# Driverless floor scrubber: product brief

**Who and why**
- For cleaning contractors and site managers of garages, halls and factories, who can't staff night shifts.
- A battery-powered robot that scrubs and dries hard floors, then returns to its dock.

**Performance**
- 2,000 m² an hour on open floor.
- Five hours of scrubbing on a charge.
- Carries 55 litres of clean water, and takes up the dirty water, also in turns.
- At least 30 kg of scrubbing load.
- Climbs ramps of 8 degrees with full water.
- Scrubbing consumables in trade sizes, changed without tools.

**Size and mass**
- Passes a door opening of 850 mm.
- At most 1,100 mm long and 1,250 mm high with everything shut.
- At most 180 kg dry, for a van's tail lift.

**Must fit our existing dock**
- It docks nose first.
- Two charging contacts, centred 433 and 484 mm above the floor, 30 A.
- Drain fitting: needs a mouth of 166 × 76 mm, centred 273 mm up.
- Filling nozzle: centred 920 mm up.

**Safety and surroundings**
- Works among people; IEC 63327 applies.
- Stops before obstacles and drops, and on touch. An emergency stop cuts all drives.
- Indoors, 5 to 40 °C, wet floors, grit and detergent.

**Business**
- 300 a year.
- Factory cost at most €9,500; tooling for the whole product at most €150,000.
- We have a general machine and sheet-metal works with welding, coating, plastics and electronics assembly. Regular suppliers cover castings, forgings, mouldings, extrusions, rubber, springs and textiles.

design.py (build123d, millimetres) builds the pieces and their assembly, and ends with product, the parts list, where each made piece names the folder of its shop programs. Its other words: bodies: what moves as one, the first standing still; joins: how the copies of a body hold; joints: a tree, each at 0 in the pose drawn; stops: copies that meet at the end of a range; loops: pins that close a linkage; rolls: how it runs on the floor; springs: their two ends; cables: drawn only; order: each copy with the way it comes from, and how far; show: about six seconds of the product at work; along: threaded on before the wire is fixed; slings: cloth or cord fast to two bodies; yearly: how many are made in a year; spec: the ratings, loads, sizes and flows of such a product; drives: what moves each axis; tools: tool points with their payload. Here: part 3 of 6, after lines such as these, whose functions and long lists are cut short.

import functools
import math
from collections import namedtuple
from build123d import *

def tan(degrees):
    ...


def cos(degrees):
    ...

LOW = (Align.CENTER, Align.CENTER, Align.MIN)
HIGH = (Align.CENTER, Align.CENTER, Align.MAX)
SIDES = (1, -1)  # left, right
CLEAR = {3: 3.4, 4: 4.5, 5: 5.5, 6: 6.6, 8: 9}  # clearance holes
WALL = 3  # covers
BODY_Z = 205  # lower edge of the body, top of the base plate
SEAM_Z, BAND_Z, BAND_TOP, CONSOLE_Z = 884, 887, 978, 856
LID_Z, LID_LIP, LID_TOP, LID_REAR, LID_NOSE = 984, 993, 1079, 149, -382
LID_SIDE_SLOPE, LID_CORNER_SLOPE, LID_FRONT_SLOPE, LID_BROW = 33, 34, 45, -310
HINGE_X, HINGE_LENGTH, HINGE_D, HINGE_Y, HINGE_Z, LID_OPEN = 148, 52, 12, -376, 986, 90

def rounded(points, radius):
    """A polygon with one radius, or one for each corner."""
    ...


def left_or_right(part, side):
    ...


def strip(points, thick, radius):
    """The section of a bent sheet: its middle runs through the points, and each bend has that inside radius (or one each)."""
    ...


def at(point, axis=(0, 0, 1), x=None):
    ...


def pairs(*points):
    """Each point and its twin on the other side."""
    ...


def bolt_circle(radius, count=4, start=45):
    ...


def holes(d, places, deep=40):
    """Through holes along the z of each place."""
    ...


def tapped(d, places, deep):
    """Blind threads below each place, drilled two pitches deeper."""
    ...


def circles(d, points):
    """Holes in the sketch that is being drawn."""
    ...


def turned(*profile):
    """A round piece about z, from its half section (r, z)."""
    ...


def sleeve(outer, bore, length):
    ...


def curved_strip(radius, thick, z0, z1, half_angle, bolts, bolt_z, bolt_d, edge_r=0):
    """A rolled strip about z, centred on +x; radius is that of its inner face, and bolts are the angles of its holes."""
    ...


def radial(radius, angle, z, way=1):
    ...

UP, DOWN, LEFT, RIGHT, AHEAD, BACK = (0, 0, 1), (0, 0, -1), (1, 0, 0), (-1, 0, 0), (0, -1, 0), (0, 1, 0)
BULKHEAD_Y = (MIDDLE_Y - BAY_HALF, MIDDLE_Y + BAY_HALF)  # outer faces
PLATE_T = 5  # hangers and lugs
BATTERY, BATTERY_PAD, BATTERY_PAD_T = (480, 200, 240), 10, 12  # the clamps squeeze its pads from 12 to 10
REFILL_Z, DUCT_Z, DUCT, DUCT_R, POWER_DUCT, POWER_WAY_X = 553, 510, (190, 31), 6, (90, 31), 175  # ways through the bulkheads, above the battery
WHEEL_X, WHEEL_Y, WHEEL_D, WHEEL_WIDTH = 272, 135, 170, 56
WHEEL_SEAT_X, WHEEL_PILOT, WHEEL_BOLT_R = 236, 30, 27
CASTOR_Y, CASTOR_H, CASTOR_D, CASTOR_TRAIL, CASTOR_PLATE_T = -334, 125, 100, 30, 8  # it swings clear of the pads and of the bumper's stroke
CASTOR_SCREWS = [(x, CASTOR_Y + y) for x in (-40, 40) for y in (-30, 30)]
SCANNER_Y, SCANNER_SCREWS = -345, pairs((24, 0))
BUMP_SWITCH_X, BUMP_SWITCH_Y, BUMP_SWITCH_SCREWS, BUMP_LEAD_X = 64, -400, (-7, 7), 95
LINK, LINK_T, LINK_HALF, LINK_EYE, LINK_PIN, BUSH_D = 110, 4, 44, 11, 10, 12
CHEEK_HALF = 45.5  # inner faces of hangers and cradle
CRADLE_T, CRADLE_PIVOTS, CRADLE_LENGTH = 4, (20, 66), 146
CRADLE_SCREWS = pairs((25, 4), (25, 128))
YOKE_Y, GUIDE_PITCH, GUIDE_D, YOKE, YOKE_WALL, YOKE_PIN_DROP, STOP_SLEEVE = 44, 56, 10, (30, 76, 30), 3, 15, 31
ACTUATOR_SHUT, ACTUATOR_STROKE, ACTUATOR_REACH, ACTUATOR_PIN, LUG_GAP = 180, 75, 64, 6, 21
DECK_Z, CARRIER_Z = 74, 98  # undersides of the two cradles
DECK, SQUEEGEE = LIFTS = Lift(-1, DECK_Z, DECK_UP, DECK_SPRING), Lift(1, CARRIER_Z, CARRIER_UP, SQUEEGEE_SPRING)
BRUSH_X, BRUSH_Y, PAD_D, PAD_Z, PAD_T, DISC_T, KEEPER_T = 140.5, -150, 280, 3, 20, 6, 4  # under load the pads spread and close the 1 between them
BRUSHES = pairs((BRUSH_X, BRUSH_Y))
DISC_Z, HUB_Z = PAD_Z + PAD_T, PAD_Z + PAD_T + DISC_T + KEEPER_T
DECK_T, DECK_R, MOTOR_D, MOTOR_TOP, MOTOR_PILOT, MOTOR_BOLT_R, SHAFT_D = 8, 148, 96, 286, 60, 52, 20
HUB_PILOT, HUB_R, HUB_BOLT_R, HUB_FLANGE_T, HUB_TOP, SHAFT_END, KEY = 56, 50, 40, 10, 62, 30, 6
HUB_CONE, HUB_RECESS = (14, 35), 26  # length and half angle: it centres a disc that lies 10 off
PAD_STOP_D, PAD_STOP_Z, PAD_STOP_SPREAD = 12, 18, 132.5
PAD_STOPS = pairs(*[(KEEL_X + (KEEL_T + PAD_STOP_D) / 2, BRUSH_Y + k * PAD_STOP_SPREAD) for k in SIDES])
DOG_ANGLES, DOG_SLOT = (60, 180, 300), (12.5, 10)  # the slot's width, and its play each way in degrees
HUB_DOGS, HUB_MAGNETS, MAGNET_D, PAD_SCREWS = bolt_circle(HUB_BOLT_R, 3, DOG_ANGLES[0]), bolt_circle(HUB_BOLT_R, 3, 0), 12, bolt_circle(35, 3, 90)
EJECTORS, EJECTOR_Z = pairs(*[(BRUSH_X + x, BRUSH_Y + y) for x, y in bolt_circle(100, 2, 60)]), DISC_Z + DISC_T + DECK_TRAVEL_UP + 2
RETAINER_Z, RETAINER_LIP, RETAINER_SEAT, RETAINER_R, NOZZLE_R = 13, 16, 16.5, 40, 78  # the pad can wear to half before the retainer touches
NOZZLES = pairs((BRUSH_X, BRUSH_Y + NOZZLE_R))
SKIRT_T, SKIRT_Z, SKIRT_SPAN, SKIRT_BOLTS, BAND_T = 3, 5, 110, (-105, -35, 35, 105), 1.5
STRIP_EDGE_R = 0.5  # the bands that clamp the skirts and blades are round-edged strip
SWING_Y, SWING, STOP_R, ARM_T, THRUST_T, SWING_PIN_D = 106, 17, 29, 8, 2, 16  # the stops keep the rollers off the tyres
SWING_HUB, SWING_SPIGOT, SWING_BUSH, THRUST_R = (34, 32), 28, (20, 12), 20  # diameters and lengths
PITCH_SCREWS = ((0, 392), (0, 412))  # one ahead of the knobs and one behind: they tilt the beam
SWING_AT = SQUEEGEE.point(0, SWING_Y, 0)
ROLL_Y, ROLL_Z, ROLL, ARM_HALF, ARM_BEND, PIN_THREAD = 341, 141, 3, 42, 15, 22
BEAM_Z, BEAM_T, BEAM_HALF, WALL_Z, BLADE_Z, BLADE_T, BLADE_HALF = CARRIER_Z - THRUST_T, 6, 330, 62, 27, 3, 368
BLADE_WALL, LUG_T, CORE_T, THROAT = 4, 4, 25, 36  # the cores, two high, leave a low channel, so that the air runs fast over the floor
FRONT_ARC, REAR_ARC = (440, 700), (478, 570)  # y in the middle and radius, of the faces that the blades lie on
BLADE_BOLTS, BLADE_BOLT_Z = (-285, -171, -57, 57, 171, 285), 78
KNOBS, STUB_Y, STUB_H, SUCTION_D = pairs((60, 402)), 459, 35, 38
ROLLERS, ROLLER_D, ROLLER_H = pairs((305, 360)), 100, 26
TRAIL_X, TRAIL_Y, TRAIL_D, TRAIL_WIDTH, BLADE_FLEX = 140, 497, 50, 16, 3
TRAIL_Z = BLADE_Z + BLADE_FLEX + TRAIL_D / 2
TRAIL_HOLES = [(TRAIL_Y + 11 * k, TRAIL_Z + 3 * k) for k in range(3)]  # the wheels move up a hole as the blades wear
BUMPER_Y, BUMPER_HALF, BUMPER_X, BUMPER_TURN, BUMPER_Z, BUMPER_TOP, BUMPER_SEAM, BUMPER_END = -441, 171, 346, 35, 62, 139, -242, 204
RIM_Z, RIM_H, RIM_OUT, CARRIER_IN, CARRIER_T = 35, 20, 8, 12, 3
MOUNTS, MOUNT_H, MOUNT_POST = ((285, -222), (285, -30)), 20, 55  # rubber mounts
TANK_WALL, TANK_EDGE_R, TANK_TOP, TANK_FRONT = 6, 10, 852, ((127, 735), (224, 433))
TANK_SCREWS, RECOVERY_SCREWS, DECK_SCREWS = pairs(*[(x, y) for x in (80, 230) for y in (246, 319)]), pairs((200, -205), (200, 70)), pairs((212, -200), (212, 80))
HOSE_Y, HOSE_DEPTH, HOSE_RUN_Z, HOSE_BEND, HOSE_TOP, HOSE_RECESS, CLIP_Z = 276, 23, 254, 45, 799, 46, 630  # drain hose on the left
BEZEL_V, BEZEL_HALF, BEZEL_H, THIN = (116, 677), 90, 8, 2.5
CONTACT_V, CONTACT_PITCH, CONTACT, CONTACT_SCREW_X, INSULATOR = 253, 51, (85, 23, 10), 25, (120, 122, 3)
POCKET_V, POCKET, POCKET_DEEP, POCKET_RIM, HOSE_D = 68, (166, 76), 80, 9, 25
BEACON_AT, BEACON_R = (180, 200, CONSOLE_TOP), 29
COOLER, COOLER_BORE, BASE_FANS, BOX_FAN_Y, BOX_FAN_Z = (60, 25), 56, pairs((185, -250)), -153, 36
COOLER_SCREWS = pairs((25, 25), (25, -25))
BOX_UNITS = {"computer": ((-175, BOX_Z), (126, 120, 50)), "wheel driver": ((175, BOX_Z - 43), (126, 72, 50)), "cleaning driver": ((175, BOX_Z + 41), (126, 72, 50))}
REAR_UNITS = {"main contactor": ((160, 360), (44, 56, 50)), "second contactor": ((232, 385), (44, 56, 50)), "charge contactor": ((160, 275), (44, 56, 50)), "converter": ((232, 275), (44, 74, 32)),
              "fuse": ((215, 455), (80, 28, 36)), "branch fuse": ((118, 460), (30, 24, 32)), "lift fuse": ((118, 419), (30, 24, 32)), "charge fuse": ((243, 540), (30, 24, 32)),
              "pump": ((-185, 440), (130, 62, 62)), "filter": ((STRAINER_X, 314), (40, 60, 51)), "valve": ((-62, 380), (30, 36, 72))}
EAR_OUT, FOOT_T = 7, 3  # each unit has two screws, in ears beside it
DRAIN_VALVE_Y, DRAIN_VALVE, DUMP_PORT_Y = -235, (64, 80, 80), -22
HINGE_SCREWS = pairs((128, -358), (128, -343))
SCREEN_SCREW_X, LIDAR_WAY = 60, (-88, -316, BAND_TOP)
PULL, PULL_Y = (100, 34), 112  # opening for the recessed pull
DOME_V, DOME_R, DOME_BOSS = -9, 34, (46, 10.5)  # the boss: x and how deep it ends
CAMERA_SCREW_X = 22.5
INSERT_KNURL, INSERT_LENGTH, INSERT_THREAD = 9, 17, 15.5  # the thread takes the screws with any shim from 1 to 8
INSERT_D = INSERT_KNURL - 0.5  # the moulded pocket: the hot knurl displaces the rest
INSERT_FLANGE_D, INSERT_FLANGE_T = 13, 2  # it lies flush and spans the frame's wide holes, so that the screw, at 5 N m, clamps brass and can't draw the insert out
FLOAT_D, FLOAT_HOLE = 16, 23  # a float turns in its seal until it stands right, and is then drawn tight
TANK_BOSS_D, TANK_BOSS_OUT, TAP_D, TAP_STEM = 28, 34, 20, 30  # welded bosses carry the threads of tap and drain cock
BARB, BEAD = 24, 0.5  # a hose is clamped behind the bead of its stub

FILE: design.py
def make_lift_cradle():
    x, high = CHEEK_HALF + CRADLE_T / 2, CRADLE_PIVOTS[1] + 12
    with BuildPart() as cradle:
        with BuildSketch(Plane.XZ.offset(-CRADLE_LENGTH)):
            add(strip([(-x, high), (-x, CRADLE_T / 2), (x, CRADLE_T / 2), (x, high)], CRADLE_T, CRADLE_T))
        extrude(amount=CRADLE_LENGTH + 14)
        with BuildSketch(Plane.YZ):
            add(rounded([(-6, -5), (CRADLE_LENGTH, -5), (CRADLE_LENGTH, 30), (46, 30), (14, high), (-14, high), (-14, 15), (-6, 9)], [0, 0, 6, 20, 8, 8, 4, 0]))
            circles(LINK_PIN + 0.1, [(0, z) for z in CRADLE_PIVOTS])
        extrude(amount=60, both=True, mode=Mode.INTERSECT)
        with BuildSketch():
            with Locations(*[(0, YOKE_Y + k * GUIDE_PITCH / 2) for k in SIDES]):
                Circle(4)
            with Locations((0, SWING_Y + STOP_R)):
                Circle(3)
            with Locations(*CRADLE_SCREWS):
                Circle(CLEAR[6] / 2)
            with Locations((0, SWING_Y)):
                Circle(5.2)
        extrude(amount=CRADLE_T, mode=Mode.SUBTRACT)
    return cradle.part


YOKE_ROD_D = 23


def make_spring_yoke():  # a channel, open below; the actuator's rod passes its web
    width, length, high = YOKE
    with BuildPart() as yoke:
        with Locations((0, 0, YOKE_WALL)):
            Box(width, length, high, align=HIGH)
        Box(width - 2 * YOKE_WALL, length, high, align=HIGH, mode=Mode.SUBTRACT)
        holes(GUIDE_D + 0.3, [at((0, k * GUIDE_PITCH / 2, 0)) for k in SIDES], 3 * YOKE_WALL)
        holes(YOKE_ROD_D, [at((0, 0, 0))], 3 * YOKE_WALL)
        holes(ACTUATOR_PIN + 0.1, [at((0, 0, -YOKE_PIN_DROP), LEFT)])
    return yoke.part


LINK_GRIP, CRADLE_GRIP, ACTUATOR_GRIP = 2 * (CHEEK_HALF + PLATE_T) + 0.5, 2 * (CHEEK_HALF + CRADLE_T) + 0.5, LUG_GAP + 2 * PLATE_T + 0.5
CLIP = {LINK_PIN: (8, 16, 1), ACTUATOR_PIN: (5, 11, 0.7)}  # DIN 6799: groove, outside, thickness


def make_pin(d, grip):
    r, groove, end = d / 2 - 0.025, CLIP[d][0] / 2, -grip - CLIP[d][2] - 0.05
    centre = [(2 * tan(30), end - 2.8), (0, end - 0.8)] if grip > 6 * d else [(0, end - 2.8)]  # the long ones keep their centre hole
    return turned((0, 3), (r + 1.5, 3), (r + 2, 2.5), (r + 2, 0), (r, 0), (r, -grip), (groove, -grip), (groove, end), (r, end), (r, end - 2), (r - 0.8, end - 2.8), *centre)


# Brush deck
def make_deck_plate():
    with BuildPart() as plate:
        with BuildSketch(Plane.XY.offset(DECK_Z)):
            with Locations(*BRUSHES):
                Circle(DECK_R)
            with Locations((0, BRUSH_Y - 49)):
                Rectangle(2 * BRUSH_X, 98)
            with Locations((0, DECK.y + 18 + 50)):  # room for the links
                RectangleRounded(2 * CHEEK_HALF + 24, 100, 10, mode=Mode.SUBTRACT)
            circles(CASTOR_D + 2 * CASTOR_TRAIL + 10, [(0, CASTOR_Y)])  # the castor swings here
            circles(MOTOR_PILOT + 0.4, BRUSHES)
            with Locations(*BRUSHES):
                circles(CLEAR[8], bolt_circle(MOTOR_BOLT_R))
            circles(6, [tuple(DECK.point(*p, 0))[:2] for p in CRADLE_SCREWS])
            circles(20, [tuple(p.position)[:2] for p in DECK.guides(0)])  # the guide screws' nuts, and their socket
            circles(8, NOZZLES)
            with Locations(*[(x, y - 3) for x, y in PAD_STOPS]):  # on its links the deck moves back by up to 9
                SlotOverall(2 * PAD_STOP_D + 6, 2 * PAD_STOP_D, rotation=90, mode=Mode.SUBTRACT)
            with Locations(*[(x, y - 3) for x, y in EJECTORS]):
                SlotOverall(34, 12, rotation=90, mode=Mode.SUBTRACT)
        extrude(amount=-DECK_T)
        tapped(4, [brush * radial(DECK_R, a, DECK_Z - DECK_T / 2) for brush in BRUSH_PLACES for a in SKIRT_BOLTS], 10)
    return plate.part


BRUSH_PLACES = [Location((*p, 0), (0, 0, 0 if p[0] > 0 else 180)) for p in BRUSHES]


def make_splash_skirt():
    return curved_strip(DECK_R, SKIRT_T, SKIRT_Z, DECK_Z, SKIRT_SPAN, SKIRT_BOLTS, DECK_Z - DECK_T / 2, CLEAR[4])


def make_skirt_band():
    return curved_strip(DECK_R + SKIRT_T, BAND_T, DECK_Z - DECK_T / 2 - 7, DECK_Z + 3, SKIRT_SPAN, SKIRT_BOLTS, DECK_Z - DECK_T / 2, CLEAR[4], STRIP_EDGE_R)


HUB_NOSE = HUB_Z - KEEPER_T - HUB_CONE[0]
HUB_PROFILE = [(HUB_PILOT / 2 - 0.1 - HUB_CONE[0] * tan(HUB_CONE[1]), HUB_NOSE), (HUB_PILOT / 2 - 0.1, HUB_Z - KEEPER_T), (HUB_PILOT / 2 - 0.1, HUB_Z), (HUB_R - 1, HUB_Z), (HUB_R, HUB_Z + 1),
               (HUB_R, HUB_Z + HUB_FLANGE_T - 1), (HUB_R - 1, HUB_Z + HUB_FLANGE_T), (20, HUB_Z + HUB_FLANGE_T), (20, HUB_TOP - 1), (19, HUB_TOP)]
HUB_SEAT = [(HUB_RECESS / 2 + 0.5, HUB_NOSE), (HUB_RECESS / 2, HUB_NOSE + 0.5), (HUB_RECESS / 2, SHAFT_END - 1), (SHAFT_D / 2, SHAFT_END - 1)]  # of the end screw's washer


def make_brush_hub():
    with BuildPart() as hub:
        add(turned(*HUB_SEAT[::-1], *HUB_PROFILE, (SHAFT_D / 2 + 0.6, HUB_TOP), (SHAFT_D / 2, HUB_TOP - 0.6)))
        with BuildSketch():  # keyway, DIN 6885
            Rectangle(SHAFT_D / 2 + 2.8, KEY, align=(Align.MIN, Align.CENTER))
            with Locations(*HUB_DOGS):
                Circle(3)
            with Locations(*HUB_MAGNETS):
                Circle(MAGNET_D / 2 + 0.05)
        extrude(amount=HUB_TOP, mode=Mode.SUBTRACT)
    return hub.part


def dog_slots():
    width, play = DOG_SLOT
    with BuildSketch() as slots_for_dogs:
        for angle in DOG_ANGLES:
            SlotArc(Edge.make_circle(HUB_BOLT_R, Plane.XY, angle - play, angle + play), width)
    return slots_for_dogs.sketch


def make_pad_keeper():
    with BuildPart() as keeper:
        with BuildSketch(Plane.XY.offset(HUB_Z)):
            Circle(HUB_R + 3)
            circles(HUB_PILOT + 0.4, [(0, 0)])
            add(dog_slots(), mode=Mode.SUBTRACT)
            circles(4, PAD_SCREWS)
        extrude(amount=-KEEPER_T)
    return keeper.part


def make_pad_disc():
    with BuildPart() as disc:
        with BuildSketch(Plane.XY.offset(DISC_Z)):
            Circle(PAD_D / 2 - 2)
            circles(HUB_PILOT + 1, [(0, 0)])
            add(dog_slots(), mode=Mode.SUBTRACT)
            circles(CLEAR[4], PAD_SCREWS)
            with PolarLocations(NOZZLE_R, 12):  # the solution runs through to the pad
                Circle(11, mode=Mode.SUBTRACT)
        extrude(amount=DISC_T)
    return disc.part


RETAINER_CATCH = DISC_Z - 2.6  # a bought centre lock: its base is screwed to the disc, and its cap snaps on over the pad


def make_retainer_base():
    r = RETAINER_R
    with BuildPart() as base:
        add(turned((29, RETAINER_SEAT), (r - 1, RETAINER_SEAT), (r, RETAINER_SEAT + 2), (r, RETAINER_CATCH), (r - 1, RETAINER_CATCH), (r - 1, DISC_Z), (29, DISC_Z)))
        holes(CLEAR[4], [at((*p, DISC_Z)) for p in PAD_SCREWS])
    return base.part


def make_pad_retainer():
    r, end = RETAINER_R + 0.1, DISC_Z - 0.2
    with BuildPart() as cap:
        add(turned((r, RETAINER_Z), (55, RETAINER_Z), (56, RETAINER_Z + 1), (56, RETAINER_LIP), (r + 3, RETAINER_LIP), (r + 3, RETAINER_Z + 1.2), (r + 1, RETAINER_Z + 1.2), (r + 1, end), (r, end), (r - 0.8, end - 0.6), (r - 0.8, RETAINER_CATCH), (r, RETAINER_CATCH)))
        with Locations((0, 0, RETAINER_Z + 1.2)):
            with PolarLocations(r, 12):  # slits between its catches
                Box(4, 8, 12, align=LOW, mode=Mode.SUBTRACT)
    return cap.part


# Squeegee
def arc_place(arc):
    return Location((0, arc[0] - arc[1], 0), (0, 0, 90))


def arc_angle(arc, x):
    return math.degrees(math.asin(x / arc[1]))


def arc_y(arc, x, out=0):
    return arc[0] - arc[1] + math.sqrt((arc[1] + out) ** 2 - x**2)

def squeegee_strip(arc, out, thick, z, half, bolt_d, edge_r=0):
    return curved_strip(arc[1] + out, thick, z, BEAM_Z, arc_angle(arc, half), [arc_angle(arc, x) for x in BLADE_BOLTS], BLADE_BOLT_Z, bolt_d, edge_r)


def make_front_wall():
    return squeegee_strip(FRONT_ARC, 0, BLADE_WALL, WALL_Z, BEAM_HALF, 4)


def make_rear_wall():
    return squeegee_strip(REAR_ARC, -BLADE_WALL, BLADE_WALL, WALL_Z, BEAM_HALF, 4)


def make_squeegee_core():
    with BuildPart() as core:
        with BuildSketch():
            with Locations(arc_place(REAR_ARC)):
                Circle(REAR_ARC[1] - BLADE_WALL)
            with Locations(arc_place(FRONT_ARC)):
                Circle(FRONT_ARC[1] + BLADE_WALL, mode=Mode.SUBTRACT)
            with Locations((THROAT / 2, 0)):
                Rectangle(BEAM_HALF - 4 - THROAT / 2, 2 * REAR_ARC[0], align=Align.MIN, mode=Mode.INTERSECT)
        extrude(amount=CORE_T / 2, both=True)
    return core.part


def make_front_blade():
    with BuildPart() as blade:
        add(squeegee_strip(FRONT_ARC, -BLADE_T, BLADE_T, BLADE_Z, BLADE_HALF, CLEAR[4]))
        with PolarLocations(FRONT_ARC[1], 8, -21, 42, endpoint=True):  # water passes through these notches
            with Locations((0, 0, BLADE_Z)):
                Box(4 * BLADE_T, 6, 24, mode=Mode.SUBTRACT)
    return blade.part


def make_rear_blade():
    return squeegee_strip(REAR_ARC, 0, BLADE_T, BLADE_Z, BLADE_HALF, CLEAR[4])


def make_front_band():
    return squeegee_strip(FRONT_ARC, -BLADE_T - BAND_T, BAND_T, WALL_Z - 4, BEAM_HALF, CLEAR[4], STRIP_EDGE_R)


def make_rear_band():
    return squeegee_strip(REAR_ARC, BLADE_T, BAND_T, WALL_Z - 4, BEAM_HALF, CLEAR[4], STRIP_EDGE_R)


def make_squeegee_beam():
    lip = BLADE_T + BAND_T
    with BuildPart() as beam:
        with BuildSketch(Plane.XY.offset(BEAM_Z)):
            with BuildLine():
                front = ThreePointArc(*[(x, arc_y(FRONT_ARC, x, -lip)) for x in (-BEAM_HALF, 0, BEAM_HALF)])
                rear = ThreePointArc(*[(x, arc_y(REAR_ARC, x, lip)) for x in (-BEAM_HALF, 0, BEAM_HALF)])
                Line(front @ 0, rear @ 0)
                Line(front @ 1, rear @ 1)
            make_face()
            add(rounded([(-82, 384), (82, 384), (110, 445), (-110, 445)], [8, 8, 0, 0]))  # lies on the mount
            with Locations(*ROLLERS):
                Circle(17)
            with Locations(*pairs((TRAIL_X, TRAIL_Y - 16))):
                RectangleRounded(44, 64, 6)
            with Locations(*[(x, y - 14) for x, y in KNOBS]):  # open ahead, so that it breaks away on impact
                SlotCenterToCenter(28, CLEAR[8], rotation=90, mode=Mode.SUBTRACT)
            circles(8, ROLLERS)
            circles(29, [(0, STUB_Y)])
        extrude(amount=BEAM_T)
    return beam.part


def make_suction_stub():
    return sleeve(SUCTION_D, SUCTION_D - 4, STUB_H)


def make_trail_lug():
    with BuildPart() as lug:
        with BuildSketch(Plane.YZ):
            y, z = TRAIL_HOLES[-1]
            add(rounded([(TRAIL_Y - 12, TRAIL_Z - 12), (y + 11, z - 11), (y + 11, z + 10), (TRAIL_Y + 12, BEAM_Z), (TRAIL_Y - 20, BEAM_Z)], [8, 8, 8, 0, 0]))
            circles(6, TRAIL_HOLES)
        extrude(amount=LUG_T / 2, both=True)
    return lug.part


def make_trail_wheel():
    r, w = TRAIL_D / 2, TRAIL_WIDTH - 0.4
    return turned((4.1, 0), (r - 2, 0), (r, 2), (r, w - 2), (r - 2, w), (4.1, w))


def make_guard_roller():
    r = ROLLER_D / 2
    return turned((6.1, 0), (r - 2, 0), (r, 2), (r, ROLLER_H - 2), (r - 2, ROLLER_H), (30, ROLLER_H), (28, ROLLER_H - 6), (6.1, ROLLER_H - 6))


def roll_leg(y, end, plan):
    """A plate under the beam's level that reaches to y = end, with that outline, and is bent up at y to carry the roll pivot."""
    z, high = BEAM_Z - ARM_T / 2, ROLL_Z + THRUST_R + 2
    with BuildPart() as leg:
        with BuildSketch(Plane.YZ):
            add(strip([(end, z), (y, z), (y, high)], ARM_T, ARM_BEND))
        extrude(amount=100, both=True)
        extrude(plan, amount=high, mode=Mode.INTERSECT)
        fillet(leg.edges().filter_by(Axis.Y).group_by(Axis.Z)[-1], 10)
    return leg.part


def stop_slot(centre, middle, swing):
    """The head of a screw runs in it; its ends are the stops."""
    with BuildSketch() as slot:
        SlotArc(Edge.make_circle(STOP_R, Plane((*centre, 0)), middle - swing + 0.6, middle + swing - 0.6), 10.6)
    return slot.sketch


def make_squeegee_arm():
    y, leg = SWING_AT.Y, ROLL_Y - THRUST_T - ARM_T / 2
    with BuildSketch() as plan:
        add(rounded([(-21, y), (21, y), (ARM_HALF, y + 35), (ARM_HALF, ROLL_Y), (-ARM_HALF, ROLL_Y), (-ARM_HALF, y + 35)], [0, 0, 20, 0, 0, 20]))
        with Locations((0, y)):
            Circle(21)
        circles(SWING_SPIGOT + 0.2, [(0, y)])
        add(stop_slot((0, y), 90, SWING), mode=Mode.SUBTRACT)
    with BuildPart() as arm:
        add(roll_leg(leg, y - 30, plan.sketch))
        with BuildSketch(Plane.XZ.offset(-leg)):
            with Locations((0, ROLL_Z)):
                Circle(SWING_SPIGOT / 2 + 0.1)
            add(stop_slot((0, ROLL_Z), 180, ROLL))
        extrude(amount=ARM_T / 2, both=True, mode=Mode.SUBTRACT)
    return arm.part


def make_squeegee_mount():
    half = [(ARM_HALF, ROLL_Y - 2), (ARM_HALF, 370), (78, 388), (78, 420)]
    with BuildPart() as mount:
        add(roll_leg(ROLL_Y + ARM_T / 2, 430, rounded([*half, *[(-x, y) for x, y in half[::-1]]], [0, 10, 8, 8, 8, 8, 10, 0])))
        holes(6, [*[at((*p, BEAM_Z)) for p in PITCH_SCREWS], at((-STOP_R, ROLL_Y, ROLL_Z), BACK)], 2 * ARM_T)
        holes(8, [at((*p, BEAM_Z)) for p in KNOBS])
        holes(10.2, [at((0, ROLL_Y, ROLL_Z), BACK)])
    return mount.part


SWING_HUB_PROFILE = [(SWING_SPIGOT / 2 - 0.5, 0), (SWING_SPIGOT / 2, -0.5), (SWING_SPIGOT / 2, -ARM_T), (SWING_HUB[0] / 2, -ARM_T), (SWING_HUB[0] / 2, -SWING_HUB[1])]


def make_swing_hub():  # welded into the arm; it sets the two bushes apart
    r = SWING_BUSH[0] / 2
    return turned(*SWING_HUB_PROFILE, (r, -SWING_HUB[1]), (r, -0.5), (r + 0.5, 0))


SWING_BORE, SWING_SEAT = SWING_PIN_D / 2 + 0.08, SWING_BUSH[0] / 2 + 0.04  # radii; the bore closes as the bush is pressed in


def make_swing_bush():
    high = SWING_BUSH[1]
    return turned((SWING_BORE, 0), (THRUST_R, 0), (THRUST_R, THRUST_T), (SWING_SEAT, THRUST_T), (SWING_SEAT, high - 0.5), (SWING_SEAT - 0.5, high), (SWING_BORE, high))


SWING_STACK = SWING_HUB[1] + 2 * THRUST_T + 0.3  # with end play
PIN_HEAD, PIN_FLATS, PIN_FLAT_DEEP = 5, 32, 4  # a spanner holds the head while the lock nut is tightened; the thrust face stays whole


def make_swing_pin():
    r, end = SWING_PIN_D / 2, -SWING_STACK - PIN_HEAD
    with BuildPart() as pin:
        add(turned((0, end), (THRUST_R - 1, end), (THRUST_R, end + 1), (THRUST_R, -SWING_STACK), (r, -SWING_STACK), (r, -0.5), (r - 0.5, 0), (5, 0), (5, PIN_THREAD - 1), (4, PIN_THREAD), (0, PIN_THREAD)))
        with Locations(*pairs(((PIN_FLATS + THRUST_R) / 2, 0, end))):
            Box(THRUST_R, 2 * THRUST_R, PIN_FLAT_DEEP, align=LOW, mode=Mode.SUBTRACT)
    return pin.part


# Standard parts. Screws in metal threads that have no lock nut are set with thread lock
CAP_HEAD, BUTTON_HEAD, HEX_KEY = {3: 5.5, 4: 7, 5: 8.5, 6: 10, 8: 13}, {3: (5.7, 1.65), 4: (7.6, 2.2), 5: (9.5, 2.75), 6: (10.5, 3.3)}, {3: 2.5, 4: 3, 5: 4, 6: 5, 8: 6}


def socketed(blank, across, high, deep):
    with BuildPart() as screw:
        add(blank)
        with BuildSketch(Plane.XY.offset(high)):
            RegularPolygon(across / 2, 6, major_radius=False)
        extrude(amount=-deep, mode=Mode.SUBTRACT)
    return screw.part


def shank(d, length):
    return [(0, -length), (0.38 * d, -length), (d / 2, 0.12 * d - length), (d / 2, 0)]


def make_cap_screw(d, length):  # ISO 4762
    r = CAP_HEAD[d] / 2
    return socketed(turned(*shank(d, length), (r, 0), (r, 0.9 * d), (0.9 * r, d), (0, d)), HEX_KEY[d], d, 0.55 * d)


def make_button_screw(d, length):  # ISO 7380
    r, high = BUTTON_HEAD[d][0] / 2, BUTTON_HEAD[d][1]
    return socketed(turned(*shank(d, length), (r, 0), (r, 0.15 * high), (0.9 * r, 0.4 * high), (0.42 * r, high), (0, high)), 0.6 * d, high, 0.6 * high)


def make_tapping_screw():  # 3.5 x 9.5
    return socketed(turned((0, -9.5), (0.35, -9.5), (1.75, -6.7), (1.75, 0), (3.3, 0), (3.3, 1.7), (2.25, 2.9), (0, 2.9)), 2.4, 2.9, 1.5)


SHOULDER = {8: (6, 11, 13, 5.5), 10: (8, 13, 16, 7)}  # ISO 7379: thread, its length, head, its height


def make_shoulder_screw(length, d=8):  # the shoulder stands on z = 0
    size, threaded, head, high = SHOULDER[d]
    return socketed(turned(*shank(size, threaded), (d / 2 - 0.01, 0), (d / 2 - 0.01, length), (head / 2, length), (head / 2, length + high - 0.5), (head / 2 - 0.5, length + high), (0, length + high)), d / 2, length + high, 0.6 * high)


def make_thumb_screw():  # DIN 464, M4 x 8
    return turned(*shank(4, 8), (4, 0), (4, 6), (7.6, 6), (8, 6.4), (8, 9.1), (7.6, 9.5), (0, 9.5))


def hex_bar(across, z0, z1):
    with BuildPart() as bar:
        with BuildSketch(Plane.XY.offset(z0)):
            RegularPolygon(across / 2, 6, major_radius=False)
        extrude(amount=z1 - z0)
    return bar.part


def make_nut(d, across, high, collar=0):
    with BuildPart() as nut:
        add(hex_bar(across, 0, high))
        if collar:
            add(turned((0, high), (0.47 * across, high), (0.4 * across, high + collar), (0, high + collar)))
        holes(d, [at((0, 0, 0))])
    return nut.part


def make_grommet(hole, wall):
    r = hole / 2
    return turned((r - 2, 1.5), (r + 2, 1.5), (r + 2, 0), (r + 0.3, 0), (r + 0.3, -wall), (r - 0.5, -wall - 1), (r - 2, -wall - 1))


def make_edging(duct, wall):  # bent round a duct, on the sheet's cut edge
    with BuildPart() as edging:
        for out, high in ((0.2, -wall - 1), (2, 1.5)):
            with BuildSketch():
                RectangleRounded(duct[0] + 2 * out, duct[1] + 2 * out, DUCT_R + out)
                RectangleRounded(duct[0] - 3, duct[1] - 3, DUCT_R - 1.5, mode=Mode.SUBTRACT)
            extrude(amount=high)
    return edging.part


def make_clip(d):  # DIN 6799, for a pin of that diameter
    groove, outside, thick = CLIP[d]
    with BuildPart() as clip:
        with BuildSketch():
            Circle(outside / 2)
            Circle(groove / 2, mode=Mode.SUBTRACT)
            Polygon((0, -0.42 * groove), (outside, -0.42 * groove), (outside, 0.42 * groove), (0, 0.42 * groove), align=None, mode=Mode.SUBTRACT)
        extrude(amount=thick)
    return clip.part


def make_clinch_nut(d, hole, body):
    return turned((d / 2, -0.9), (hole / 2, -0.9), (hole / 2, 0), (body / 2, 0), (body / 2, 2), (d / 2, 2))


def make_lid_buffer():
    return turned((0, -6), (5.05, -6), (6, 0), (0, 0))


def make_link_bush():
    r = LINK_PIN / 2 + 0.03
    return turned((r, -LINK_T), (BUSH_D / 2 - 0.3, -LINK_T), (BUSH_D / 2, 0.5 - LINK_T), (BUSH_D / 2, 0), (9, 0), (9, 1), (r, 1))


def make_tank_insert():  # drawn at the root of its knurl, which lies in the pocket's wall
    r, flange = INSERT_D / 2, INSERT_FLANGE_D / 2
    return turned((0, -INSERT_LENGTH), (r - 0.5, -INSERT_LENGTH), (r, 1 - INSERT_LENGTH), (r, -INSERT_FLANGE_T), (flange, -INSERT_FLANGE_T), (flange, 0), (3, 0), (3, -INSERT_THREAD), (0, -INSERT_THREAD))


def make_rubber_mount(d, high, thread, stud):  # the stud points to -z
    return turned(*shank(thread, stud), (d / 2, 0), (d / 2, 2), (d / 2 - 1, high / 2), (d / 2, high - 2), (d / 2, high), (thread / 2, high), (thread / 2, high - thread - 2), (0, high - thread - 2))


def make_mount_post():
    with BuildPart() as post:
        add(hex_bar(13, 0, MOUNT_POST))
        tapped(6, [at((0, 0, 0), DOWN), at((0, 0, MOUNT_POST))], 20)
    return post.part


ROLLER_BOLT, ROLLER_HEAD_Z, ROLLER_SLEEVE, WASHER_T = 60, 153, 21, 1.6  # the head passes under the base plate with the squeegee raised, rolled and swung


def make_flange_bolt():  # DIN 6921, M8
    with BuildPart() as bolt:
        add(turned(*shank(8, ROLLER_BOLT), (9, 0), (9, 1.2), (6.5, 2.4), (0, 2.4)))
        add(hex_bar(13, 1, 8))
    return bolt.part


def make_star_knob():  # DIN 6336, 40, M8 x 16
    with BuildPart() as knob:
        with BuildSketch(Plane.XY.offset(13)) as star:
            Circle(20)
            with PolarLocations(22.4, 7):
                Circle(6, mode=Mode.SUBTRACT)
            fillet(star.vertices(), 2.4)
        extrude(amount=13)
        add(turned(*shank(8, 16), (7, 0), (7, 13), (0, 13)))
    return knob.part


# Drives, bought as units
CORE_R, WHEEL_GAP, TYRE_T = 56, 8, 16


def make_wheel_stator():  # its seat is z = 0
    with BuildPart() as stator:
        add(turned((0, -8), (WHEEL_PILOT / 2 - 1, -8), (WHEEL_PILOT / 2, -7), (WHEEL_PILOT / 2, 0), (37, 0), (37, WHEEL_GAP + 7), (CORE_R, WHEEL_GAP + 7), (CORE_R, WHEEL_GAP + WHEEL_WIDTH - 10), (0, WHEEL_GAP + WHEEL_WIDTH - 10)))
        tapped(8, [at((*p, 0), DOWN) for p in bolt_circle(WHEEL_BOLT_R)], 13)
        Cylinder(4, 24, align=HIGH)
        with Locations((0, 0, -22)):  # a quarter turn of this grip holds the brake open, so that a dead robot can be pushed
            Box(26, 7, 16, align=HIGH)
    return stator.part


def make_wheel_rotor():
    r, z0, z1, play = WHEEL_D / 2 - TYRE_T, WHEEL_GAP, WHEEL_GAP + WHEEL_WIDTH, 0.1
    with BuildPart() as rotor:
        add(turned((37 + play, z0), (r, z0), (r, z1), (r - 6, z1), (r - 10, z1 - 5), (24, z1 - 5), (20, z1), (0, z1), (0, z1 - 10 + play), (CORE_R + play, z1 - 10 + play), (CORE_R + play, z0 + 7 - play), (37 + play, z0 + 7 - play)))
        with Locations((0, 0, z1 - 5)):
            with PolarLocations(46, 6):  # screws of its side cover
                Cylinder(4.5, 4, align=LOW)
    return rotor.part


def make_wheel_tyre():
    with BuildPart() as tyre:
        with BuildSketch(Plane.XZ):
            r, z0, z1 = WHEEL_D / 2, WHEEL_GAP, WHEEL_GAP + WHEEL_WIDTH
            add(rounded([(r - TYRE_T, z0), (r, z0), (r, z1), (r - TYRE_T, z1)], [0, 7, 7, 0]))
        revolve(axis=Axis.Z)
    return tyre.part


MOTOR_FLANGE_T, GLAND_Y, GLAND_Z = 13, -42, MOTOR_TOP + 6


def make_brush_motor():
    r, z, pilot = MOTOR_D / 2, DECK_Z + MOTOR_FLANGE_T, MOTOR_PILOT / 2
    with BuildPart() as motor:
        add(turned((13.1, DECK_Z - 6), (pilot - 1, DECK_Z - 6), (pilot, DECK_Z - 5), (pilot, DECK_Z), (62.5, DECK_Z), (62.5, z), (r - 3, z), (r - 3, 150), (r, 152), (r, MOTOR_TOP - 22), (r - 2, MOTOR_TOP - 20), (r - 2, MOTOR_TOP - 4), (r - 6, MOTOR_TOP),
                   (0, MOTOR_TOP), (0, 130.1), (18.1, 130.1), (18.1, 99.9), (13.1, 99.9)))
        holes(8, [at((*p, DECK_Z + MOTOR_FLANGE_T / 2)) for p in bolt_circle(MOTOR_BOLT_R)], MOTOR_FLANGE_T)
        with Locations(at((0, GLAND_Y, GLAND_Z), BACK)):  # angled cable gland
            Cylinder(7, 26, align=LOW)
    return motor.part


def make_brush_shaft():
    r = SHAFT_D / 2 - 0.01
    with BuildPart() as shaft:
        add(turned((0, SHAFT_END), (r - 0.8, SHAFT_END), (r, SHAFT_END + 0.8), (r, HUB_TOP), (13, HUB_TOP), (13, 100), (18, 100), (18, 130), (0, 130)))
        with BuildSketch(Plane.YZ):  # key, DIN 6885
            with Locations((0, (SHAFT_END + HUB_TOP) / 2)):
                SlotOverall(25, KEY - 0.04, rotation=90)
        extrude(amount=SHAFT_D / 2 + 2.5)
        tapped(8, [at((0, 0, SHAFT_END), DOWN)], 20)
    return shaft.part


def make_floor_pad():  # 11 inch; the retainer squeezes it round its centre hole
    return turned((56.5, PAD_Z), (PAD_D / 2, PAD_Z), (PAD_D / 2, DISC_Z), (42, DISC_Z), (42, RETAINER_LIP), (56.5, RETAINER_LIP))


def make_pad_grip():  # its hooks lie in the pad, and drive it
    return turned((94, DISC_Z), (94, DISC_Z - 1.5), (PAD_D / 2 - 4, DISC_Z - 1.5), (PAD_D / 2 - 4, DISC_Z))


def make_magnet():
    return turned((0, 0), (MAGNET_D / 2, 0), (MAGNET_D / 2, HUB_FLANGE_T), (0, HUB_FLANGE_T))


ACTUATOR_OFF, ACTUATOR_EYE, GEARBOX = 38, 20, (14, 44)
ACTUATOR_GLAND = at((-16, 32, sum(GEARBOX) / 2), BACK)


def make_actuator_housing():  # the rear pin is the origin, along y
    end = ACTUATOR_SHUT - 26
    with BuildPart() as housing:
        with BuildSketch(Plane.XY.offset(GEARBOX[0])):
            with Locations((-ACTUATOR_OFF / 2, 0)):
                SlotCenterToCenter(ACTUATOR_OFF, 44)
        extrude(amount=GEARBOX[1] - GEARBOX[0])
        fillet(housing.edges().filter_by(Plane.XY), 2.5)
        Box(ACTUATOR_EYE, ACTUATOR_EYE, GEARBOX[0], align=LOW)
        with Locations(at((0, 0, 0), BACK)):
            Cylinder(ACTUATOR_EYE / 2, ACTUATOR_EYE)
            Cylinder(ACTUATOR_PIN / 2 + 0.1, ACTUATOR_EYE, mode=Mode.SUBTRACT)
        with Locations((-ACTUATOR_OFF, 0, GEARBOX[1])):  # motor
            Cylinder(17, 58, align=LOW)
        with Locations(ACTUATOR_GLAND):
            Cylinder(5, 12, align=HIGH)
        add(turned((ACTUATOR_EYE / 2 + 0.1, GEARBOX[1]), (16.5, GEARBOX[1]), (16.5, end - 14), (18, end - 14), (18, end), (ACTUATOR_EYE / 2 + 0.1, end)))
    return housing.part


def make_actuator_rod():  # drawn fully in
    r, end = ACTUATOR_EYE / 2, ACTUATOR_SHUT + ACTUATOR_EYE / 2
    with BuildPart() as rod:
        add(turned((0, GEARBOX[1]), (r, GEARBOX[1]), (r, end - 2), (r - 2, end), (0, end)))
        holes(ACTUATOR_PIN + 0.2, [at((0, 0, ACTUATOR_SHUT), BACK)])
    return rod.part


CASTOR_TOP, CASTOR_CROWN, CASTOR_HUB, CASTOR_AXLE = 3, -13, 44, at((0, CASTOR_TRAIL, CASTOR_D / 2 - CASTOR_H), LEFT)


def make_castor_top():
    with BuildPart() as plate:
        with BuildSketch():
            RectangleRounded(100, 85, 7.5)
            circles(CLEAR[8], [(x, y - CASTOR_Y) for x, y in CASTOR_SCREWS])
        extrude(amount=-CASTOR_TOP)
        add(turned((0, -CASTOR_TOP), (23, -CASTOR_TOP), (29, -7.9), (6, -7.9), (6, -15.6), (9, -15.6), (6, -18.6), (0, -18.6)))  # upper race and king pin
    return plate.part


def make_castor_fork():
    with BuildPart() as fork:
        with BuildSketch(Plane.XZ):
            x, z = CASTOR_HUB / 2 + 1.25, CASTOR_CROWN - 1.25
            add(strip([(-x, -CASTOR_H), (-x, z), (x, z), (x, -CASTOR_H)], 2.5, 3.5))
        extrude(amount=CASTOR_D, both=True)
        with BuildSketch(Plane.YZ):
            y, z = CASTOR_TRAIL, CASTOR_AXLE.position.Z
            add(rounded([(-32, CASTOR_CROWN), (-32, CASTOR_CROWN - 10), (y - 5, z - 13), (y + 15, z - 13), (32, CASTOR_CROWN)], [0, 0, 12, 10, 0]))
        extrude(amount=CASTOR_D, both=True, mode=Mode.INTERSECT)
        add(turned((0, CASTOR_CROWN), (32, CASTOR_CROWN), (29, -8), (0, -8)))
        holes(12.2, [at((0, 0, CASTOR_CROWN))], 20)
        with Locations(CASTOR_AXLE):
            Cylinder(5, CASTOR_HUB + 18)
            add([hex_bar(16, side * (CASTOR_HUB / 2 + 2.5), side * (CASTOR_HUB / 2 + 8)) for side in SIDES])
    return fork.part


def make_castor_wheel():
    r, hub = CASTOR_D / 2, CASTOR_HUB / 2 - 0.2
    half = [(5.1, hub), (11, hub), (11, 7), (33, 7), (36, 16), (r - 4, 16), (r, 12)]
    return turned(*half, *[(x, -z) for x, z in half[::-1]])


# Lid hinges with a friction cartridge. Two webbing stays end the opening, and take a push off the hinges
HINGE_IN, HINGE_FIXED, LEAF_T = HINGE_X - HINGE_LENGTH / 2, 16, 4


def make_hinge_foot(side):
    with BuildPart() as foot:
        with Locations((HINGE_IN - 1, HINGE_Y - 3, BAND_TOP)):
            Box(HINGE_FIXED, 44, LEAF_T, align=Align.MIN)
        with Locations(at((HINGE_IN, HINGE_Y, HINGE_Z), LEFT)):
            r, end = HINGE_D / 2, HINGE_LENGTH
            add(turned((0, 0), (r, 0), (r, HINGE_FIXED), (3, HINGE_FIXED), (3, end - 2), (r, end - 2), (r, end), (0, end)))
        holes(CLEAR[5], [at((*p, BAND_TOP)) for p in HINGE_SCREWS[:2]], 10)
    return left_or_right(foot.part, side)


def make_hinge_leaf(side):
    rise = (LID_TOP - LID_BROW) - (WALL + LEAF_T / 2) / cos(LID_FRONT_SLOPE)  # its middle, under the lid's brow
    with BuildPart() as leaf:
        with BuildSketch(Plane.YZ.offset(HINGE_IN + HINGE_FIXED + 0.5)):
            add(strip([(HINGE_Y, HINGE_Z), *[(y, y + rise) for y in (HINGE_Y, HINGE_Y + 52)]], LEAF_T, 2))
        extrude(amount=13)
        with BuildSketch(Plane.YZ.offset(HINGE_IN - 2)):  # bonding face
            add(strip([(y, y + rise) for y in (HINGE_Y + 39, HINGE_Y + 62)], LEAF_T, 0))
        extrude(amount=44)
        with Locations(at((HINGE_IN + HINGE_FIXED + 0.05, HINGE_Y, HINGE_Z), LEFT)):
            Cylinder(HINGE_D / 2, HINGE_LENGTH - HINGE_FIXED - 2.1, align=LOW)
            Cylinder(3.02, HINGE_LENGTH, align=LOW, mode=Mode.SUBTRACT)
    return left_or_right(leaf.part, side)


STAY_X, STAY_FOOT_Y = DECK_SCREWS[0]
STAY, STAY_HEAD_Y, STAY_PLATE, STAY_BEND = (20, 1.5), -120, (26, 70, 3), 20


def make_lid_stay():  # it lies folded under the shut lid
    width, thick = STAY
    low, high = BAND_TOP + thick / 2, LID_TOP - WALL - STAY_PLATE[2] - thick / 2
    taut = (Vector(STAY_HEAD_Y - HINGE_Y, high - HINGE_Z).rotate(Axis.Z, LID_OPEN) - Vector(STAY_FOOT_Y - HINGE_Y, low - HINGE_Z)).length
    fold = (taut - (high - low) + (4 - math.pi) * STAY_BEND + STAY_FOOT_Y + STAY_HEAD_Y) / 2
    with BuildPart() as stay:
        with BuildSketch(Plane.YZ):
            add(strip([(STAY_FOOT_Y - 14, low), (fold, low), (fold, high), (STAY_HEAD_Y - 12, high)], thick, STAY_BEND - thick / 2))
        extrude(amount=width / 2, both=True)
        holes(CLEAR[6], [at((0, STAY_FOOT_Y, low))], 10)
    return stay.part


def make_stay_plate():
    with BuildPart() as plate:
        with BuildSketch():
            RectangleRounded(*STAY_PLATE[:2], 4)
        extrude(amount=-STAY_PLATE[2])
    return plate.part


def make_lid_pull():
    width, length = PULL
    with BuildPart() as pull:
        with BuildSketch():
            RectangleRounded(width + 10, length + 10, 10)
        extrude(amount=1.5)
        with BuildSketch():
            RectangleRounded(width - 0.8, length - 0.8, 8)
        extrude(amount=-24)
        with BuildSketch():
            RectangleRounded(width - 5, length - 5, 6)
        extrude(amount=-22, mode=Mode.SUBTRACT)
        with BuildSketch():  # the fingers hook under the lip that this leaves
            with Locations((0, 4)):
                RectangleRounded(width - 5, length - 13, 6)
        extrude(amount=2, mode=Mode.SUBTRACT)
    return pull.part


# Sensors, lamps and controls, bought
def slot_block(length, width, z0, z1):
    with BuildPart() as block:
        with BuildSketch(Plane.XY.offset(z0)):
            SlotOverall(length, width)
        extrude(amount=z1 - z0)
    return block.part


def make_camera_case(length, width, deep, window, rim=2):
    with BuildPart() as case:
        add(slot_block(length, width, -deep, 0))
        add(slot_block(window[0] + 2 * rim, window[1] + 2 * rim, 0, 1.4))
        add(slot_block(*window, -1, 2), mode=Mode.SUBTRACT)
        if deep > 10:
            tapped(3, [at((side * CAMERA_SCREW_X, 0, -deep), DOWN) for side in SIDES], 6)
    return case.part


DEPTH_WINDOW, DEPTH_LENSES, TOF_WINDOW, TOF_LENSES, POD_WINDOW, POD_LENSES = (82, 15), ((-30, 8), (-12, 11), (6, 7), (28, 9)), (78, 32), ((-19, 24), (19, 24)), (74, 20), ((-26, 10), (-8, 14), (10, 8), (26, 10))


def make_camera_glass(window, lenses):
    with BuildPart() as glass:
        add(slot_block(*window, -1, 0.6))
        for x, d in lenses:
            with Locations((x, 0, 0)):
                Cylinder(d / 2, 1, align=LOW, mode=Mode.SUBTRACT)
    return glass.part


def make_tof_lens():
    return turned((0, 0), (12, 0), (12, 0.5), (0, 1))


def make_lidar():
    with BuildPart() as lidar:
        with BuildSketch(Plane.XZ):
            with BuildLine():
                Polyline((0, 3 + DOME_R), (0, -26), (19, -26), (DOME_R - 2.5, -13), (DOME_R - 2.5, -4), (DOME_R + 2.1, -4), (DOME_R + 2.1, 0.5), (DOME_R, 0.5), (DOME_R, 3))
                RadiusArc((DOME_R, 3), (0, 3 + DOME_R), -DOME_R)
            make_face()
        revolve(axis=Axis.Z)
        add(slot_block(2 * DOME_BOSS[0] + 10, 10, -DOME_BOSS[1] - THIN, -DOME_BOSS[1]))
        holes(4, [at((side * DOME_BOSS[0], 0, -DOME_BOSS[1])) for side in SIDES], 8)
    return lidar.part


def make_scanner():  # it hangs under the base plate
    with BuildPart() as scanner:
        with BuildSketch():
            RectangleRounded(60, 60, 6)
        extrude(amount=-18)
        add(turned((0, -18), (26, -18), (26, -24), (23, -25), (21, -42), (24, -43), (24, -48), (0, -48)))
        tapped(4, [at(p) for p in SCANNER_SCREWS], 8)
    return scanner.part


def make_sonar(size, radius, eyes=()):  # it is set in from behind; the cover's face is z = 0
    with BuildPart() as sonar:
        with BuildSketch(Plane.XY.offset(-WALL)):
            RectangleRounded(*size, radius)
        extrude(amount=WALL + 0.8)
        chamfer(sonar.edges().group_by(Axis.Z)[-1], 0.6)
        with BuildSketch(Plane.XY.offset(-WALL)):
            RectangleRounded(size[0] + 6, size[1] + 6, radius + 3)
        extrude(amount=-6)
        for y in eyes:
            with Locations((0, y, 0)):
                add(sleeve(18, 16, 1), mode=Mode.SUBTRACT)
    return sonar.part


def make_drop_sensor():
    with BuildPart() as sensor:
        Box(24, 12, 6, align=HIGH)
        with Locations(*pairs((4.5, -1.1, 0))):
            Cylinder(2.4, 1.5, align=LOW)
    return sensor.part


TUBE_UNIT_DEEP = 30


def make_tube_unit(marks):  # rear sonars and sounder: their rubber sleeves are 0.8 tight in the tank's ties
    r = SUCTION_D / 2 - 3 + 0.4
    with BuildPart() as unit:
        add(turned((0, -TUBE_UNIT_DEEP), (r - 1, -TUBE_UNIT_DEEP), (r, 2 - TUBE_UNIT_DEEP), (r, 0), (r + 5, 0), (r + 4, 3), (0, 3)))
        for x, y, d in marks:
            holes(d, [at((x, y, 3))], 2)
    return unit.part


def make_radio():  # its aerials are inside, under the plastic console
    with BuildPart() as radio:
        with BuildSketch():
            RectangleRounded(70, 40, 5)
        extrude(amount=14)
    return radio.part


def make_cooling_fan():  # its impeller is drawn fixed
    size, thick = COOLER
    with BuildPart() as fan:
        with BuildSketch():
            RectangleRounded(size, size, 4)
            circles(COOLER_BORE, [(0, 0)])
            circles(CLEAR[4], COOLER_SCREWS)
            Circle(13)
        extrude(amount=thick)
        with BuildSketch(Plane.XY.offset(thick)):  # guard
            for r in (17, 23):
                add(Circle(r + 1, mode=Mode.PRIVATE) - Circle(r, mode=Mode.PRIVATE))
            Rectangle(size - 2, 2)
            Rectangle(2, size - 2)
        extrude(amount=-2)
        with PolarLocations(19, 7):
            with Locations(Location((0, 0, thick / 2), (40, 0, 0))):
                Box(14, 16, 1)
    return fan.part


def make_dock_sensor():  # the carrier's back is z = 0
    return turned((0, -12), (3.8, -12), (3.8, 0), (3, 0), (3, INSULATOR[2] + 1), (1.5, INSULATOR[2] + 2.5), (0, INSULATOR[2] + 2.5))


def make_bump_switch():  # plunger and body as one piece
    reach = BUMP_SWITCH_Y - BUMPER_Y - CARRIER_IN - CARRIER_T - 1
    with BuildPart() as switch:
        Box(14, 26, 20, align=HIGH)
        with Locations(at((0, 0, -16), AHEAD)):
            Cylinder(3, reach, align=LOW)
        holes(CLEAR[4], [at((0, y, 0)) for y in BUMP_SWITCH_SCREWS], 50)
    return switch.part


PANEL_STEM = [(0, -34), (9, -34), (9, -16), (11, -16), (11, 0)]  # M22 x 1, for a hole of 22.3


def make_beacon_base():
    return turned(*PANEL_STEM, (BEACON_R, 0), (BEACON_R, 18), (0, 18))


def make_beacon_lamp():
    return turned((0, 18), (BEACON_R - 0.5, 18), (BEACON_R - 0.5, 24), (0, 24))


def make_beacon_cap():
    return turned((0, 24), (BEACON_R, 24), (BEACON_R, 37), (BEACON_R - 2, 39), (0, 39))


def make_stop_collar():
    return turned(*PANEL_STEM, (24, 0), (24, 2), (14, 4), (14, 12), (0, 12))


def make_stop_head():
    return turned((0, 12), (9, 12), (9, 16), (20, 17), (20, 23), (15, 28), (0, 29))


def make_key_switch():
    with BuildPart() as switch:
        add(turned(*PANEL_STEM, (14.5, 0), (14.5, 6), (12, 9), (0, 9)))
        with Locations((0, 0, 9)):
            Box(2, 9, 12, mode=Mode.SUBTRACT)
    return switch.part


LARGE_STEM = [(0, -46), (18, -46), (18, -18), (20, -18), (20, 0)]  # M40 x 1.5, for a hole of 40.5


def make_isolator():
    with BuildPart() as isolator:
        add(turned(*LARGE_STEM, (28, 0), (28, 8), (25, 11), (0, 11)))
        Box(9, 46, 28, align=LOW)
    return isolator.part


def make_charge_socket():  # with its cap on
    return turned(*LARGE_STEM, (25, 0), (25, 4), (22, 4), (22, 19), (20, 21), (0, 21))


def make_screen_case():
    with BuildPart() as case:
        with BuildSketch():
            RectangleRounded(190, 98, 6)
        extrude(amount=12)
        with Locations((0, 0, 12)):
            Box(156, 88, 2, mode=Mode.SUBTRACT)
        tapped(4, [at((side * SCREEN_SCREW_X, 0, 0), DOWN) for side in SIDES], 7)
    return case.part


def make_screen_glass():
    with BuildPart() as glass:
        with Locations((0, 0, 11)):
            Box(156, 88, 1, align=LOW)
    return glass.part


# Electrics and water gear, bought
UNITS = {**BOX_UNITS, **REAR_UNITS, "drain valve": ((0, DRAIN_VALVE_Y), DRAIN_VALVE)}
TERMINAL_X, BATTERY_TOP = 170, BODY_Z + BATTERY_PAD + BATTERY[2]


def make_battery():
    with BuildPart() as battery:
        Box(*BATTERY, align=LOW)
        fillet(battery.edges(), 4)
        with Locations(*[(x, 0, BATTERY[2]) for x in (TERMINAL_X, TERMINAL_X - 60)]):
            Cylinder(10, 10, align=LOW)
        with Locations(*pairs((BATTERY[0] / 2, 0, 150))):  # grips
            Box(36, 110, 30, mode=Mode.SUBTRACT)
    return battery.part


def unit_foot(name):
    width = UNITS[name][1][0]
    with BuildPart() as foot:
        with BuildSketch():
            RectangleRounded(width + 2 * EAR_OUT + 10, 18, 4)
            circles(CLEAR[4], pairs((width / 2 + EAR_OUT, 0)))
        extrude(amount=FOOT_T)
    return foot.part

def barb(point, way):
    """The beaded stub for a drain hose."""
    r = HOSE_D / 2
    with Locations(at(point, way)):
        add(turned((r - 2, 0), (r, 0), (r, BARB - 6), (r + BEAD, BARB - 6), (r - 0.5, BARB), (r - 2, BARB)))


def push_in(point, way):
    """The socket for a solution tube."""
    with Locations(at(point, way)):
        Cylinder(TUBE_D / 2 + 3, SOCKET, align=LOW)
        with Locations((0, 0, 1)):
            Cylinder(TUBE_D / 2 - 0.02, SOCKET, align=LOW, mode=Mode.SUBTRACT)


def make_finned_unit(name):  # computer, drivers and converter
    width, high, deep = UNITS[name][1]
    with BuildPart() as unit:
        add(unit_foot(name))
        Box(width, high, deep, align=LOW)
        with Locations((0, 0, deep)):
            with GridLocations(0, 10, 1, high // 10 - 1):
                Box(width, 6, 14, mode=Mode.SUBTRACT)
        home = UNIT_AT[name].inverse()
        for point, way in SOCKETS[name].values():  # keyed sockets
            with Locations(home * at(point, way)):
                Box(11, 11, 14, align=HIGH)
                Box(8.5, 8.5, 6, mode=Mode.SUBTRACT)
    return unit.part


def make_switching_unit(name):  # contactors and fuse holders, each with two studs on top, in rubber boots
    width, high, deep = UNITS[name][1]
    with BuildPart() as unit:
        add(unit_foot(name))
        Box(width, high, deep, align=LOW)
        fillet(unit.edges().group_by(Axis.Z)[-1], 4)
        with Locations(*[at((side * width / 4, high / 2, STUD_OUT), BACK) for side in SIDES]):
            Cone(6.5, 5.5, 12, align=LOW)
    return unit.part


STUD_OUT, PORT_OUT, TUBE_D, SOCKET = 22, 31, 8, 12


def make_pump():  # its head is toward -x
    width, high, deep = UNITS["pump"][1]
    with BuildPart() as pump:
        add(unit_foot("pump"))
        with Locations(at((width / 2, 0, PORT_OUT), RIGHT)):
            Cylinder(25, width - 30, align=LOW)
        Box(width - 20, 18, 10, align=LOW)
        with Locations((15 - width / 2, 0, 0)):
            Box(30, high, deep, align=LOW)
        push_in((15 - width / 2, -high / 2, PORT_OUT), AHEAD)
        push_in((-width / 2, 18, PORT_OUT), RIGHT)
    return pump.part


def make_filter():
    width, high, _ = UNITS["filter"][1]
    with BuildPart() as strainer:
        add(unit_foot("filter"))
        Box(width / 2, 18, PORT_OUT, align=LOW)
        with Locations(at((0, 0, PORT_OUT), BACK)):
            Cylinder(width / 2, high)
        for way in (AHEAD, BACK):
            push_in((0, way[1] * high / 2, PORT_OUT), way)
    return strainer.part


def make_solenoid_valve():  # one inlet above, an outlet for each brush
    width, high, deep = UNITS["valve"][1]
    with BuildPart() as valve:
        add(unit_foot("valve"))
        Box(width, high, PORT_OUT + 10, align=LOW)
        Cylinder(13, deep, align=LOW)
        for way in (AHEAD, BACK):
            push_in((0, way[1] * high / 2, PORT_OUT), way)
        push_in((width / 2, -11, PORT_OUT), LEFT)
    return valve.part


def make_drain_valve():  # its side port lies ahead of its seat, and is always open to the tank
    width, length, high = DRAIN_VALVE
    with BuildPart() as valve:
        add(unit_foot("drain valve"))
        Box(width, length, high, align=LOW)
        fillet(valve.edges().group_by(Axis.Z)[-1], 4)
        barb((0, 0, high), UP)
        barb((0, -length / 2, HOSE_RUN_Z - BODY_Z), AHEAD)
        barb((width / 2, DUMP_PORT_Y, HOSE_RUN_Z - BODY_Z), LEFT)
    return valve.part


TAP_OUT = TANK_FRONT[1][0] - BULKHEAD_Y[1] - PORT_OUT


def tap_stem(bore):
    """Its thread, and the hexagon that presses its gasket on the boss."""
    with BuildPart() as stem:
        add(turned((0, -TAP_STEM), (TAP_D / 2 - 1, -TAP_STEM), (TAP_D / 2, 1 - TAP_STEM), (TAP_D / 2, 0), (0, 0)))
        add(hex_bar(27, 0, 6))
        holes(bore, [at((0, 0, 0))], 2 * TAP_STEM)
    return stem.part


def make_angle_tap():  # body and outlet swivel on its stem
    out = TAP_OUT - TANK_BOSS_OUT
    with BuildPart() as tap:
        add(tap_stem(8))
        add(turned((4, 6), (9, 6), (9, out + 10), (0, out + 10), (0, out + 4), (4, out + 4)))
        push_in((0, 8, out), BACK)
        with Locations((8, 0, 15)):  # lever
            Box(26, 6, 8, align=(Align.MIN, Align.CENTER, Align.CENTER))
    return tap.part


def make_tank_drain_cock():  # under the left rear corner; it empties the clean tank in four minutes. Ball and lever are drawn fixed
    with BuildPart() as cock:
        add(tap_stem(15))
        add(turned((7.5, 6), (14, 6), (14, 30), (10, 32), (10, 40), (7.5, 40), (7.5, 20), (0, 20), (0, 16), (7.5, 16)))
        with Locations(at((13, 0, 18), LEFT, UP)):  # lever
            Cylinder(5, 8, align=LOW)
            with Locations((0, 0, 8)):
                Box(8, 40, 5, align=LOW)
    return cock.part


NOZZLE_H = 20


def make_nozzle():
    with BuildPart() as nozzle:
        add(turned(*shank(8, DECK_T + 2), (0, 0)))
        add(hex_bar(14, 0, NOZZLE_H - SOCKET))
        push_in((0, 0, NOZZLE_H - SOCKET), UP)
        holes(4, [at((0, 0, 0))], 60)
    return nozzle.part


def make_float_switch(length):  # with its nut
    with BuildPart() as switch:
        add(turned((0, -length), (7, -length), (7, 32 - length), (4, 34 - length), (4, -14), (FLOAT_D / 2, -12), (FLOAT_D / 2, 9), (5, 9), (5, 14), (0, 14)))
        add(hex_bar(24, 2, 7))
    return switch.part


def make_float_seal():  # the float's nut swells it in the hole
    r, bore = FLOAT_HOLE / 2 + 0.4, FLOAT_D / 2 - 0.2
    return turned((bore, 2), (r + 3, 2), (r + 3, 0), (r, 0), (r, -TANK_WALL - 1), (r + 0.6, -TANK_WALL - 3), (r - 1, -12), (bore, -12))


FILLER_KNEE = (0, 0, 22)
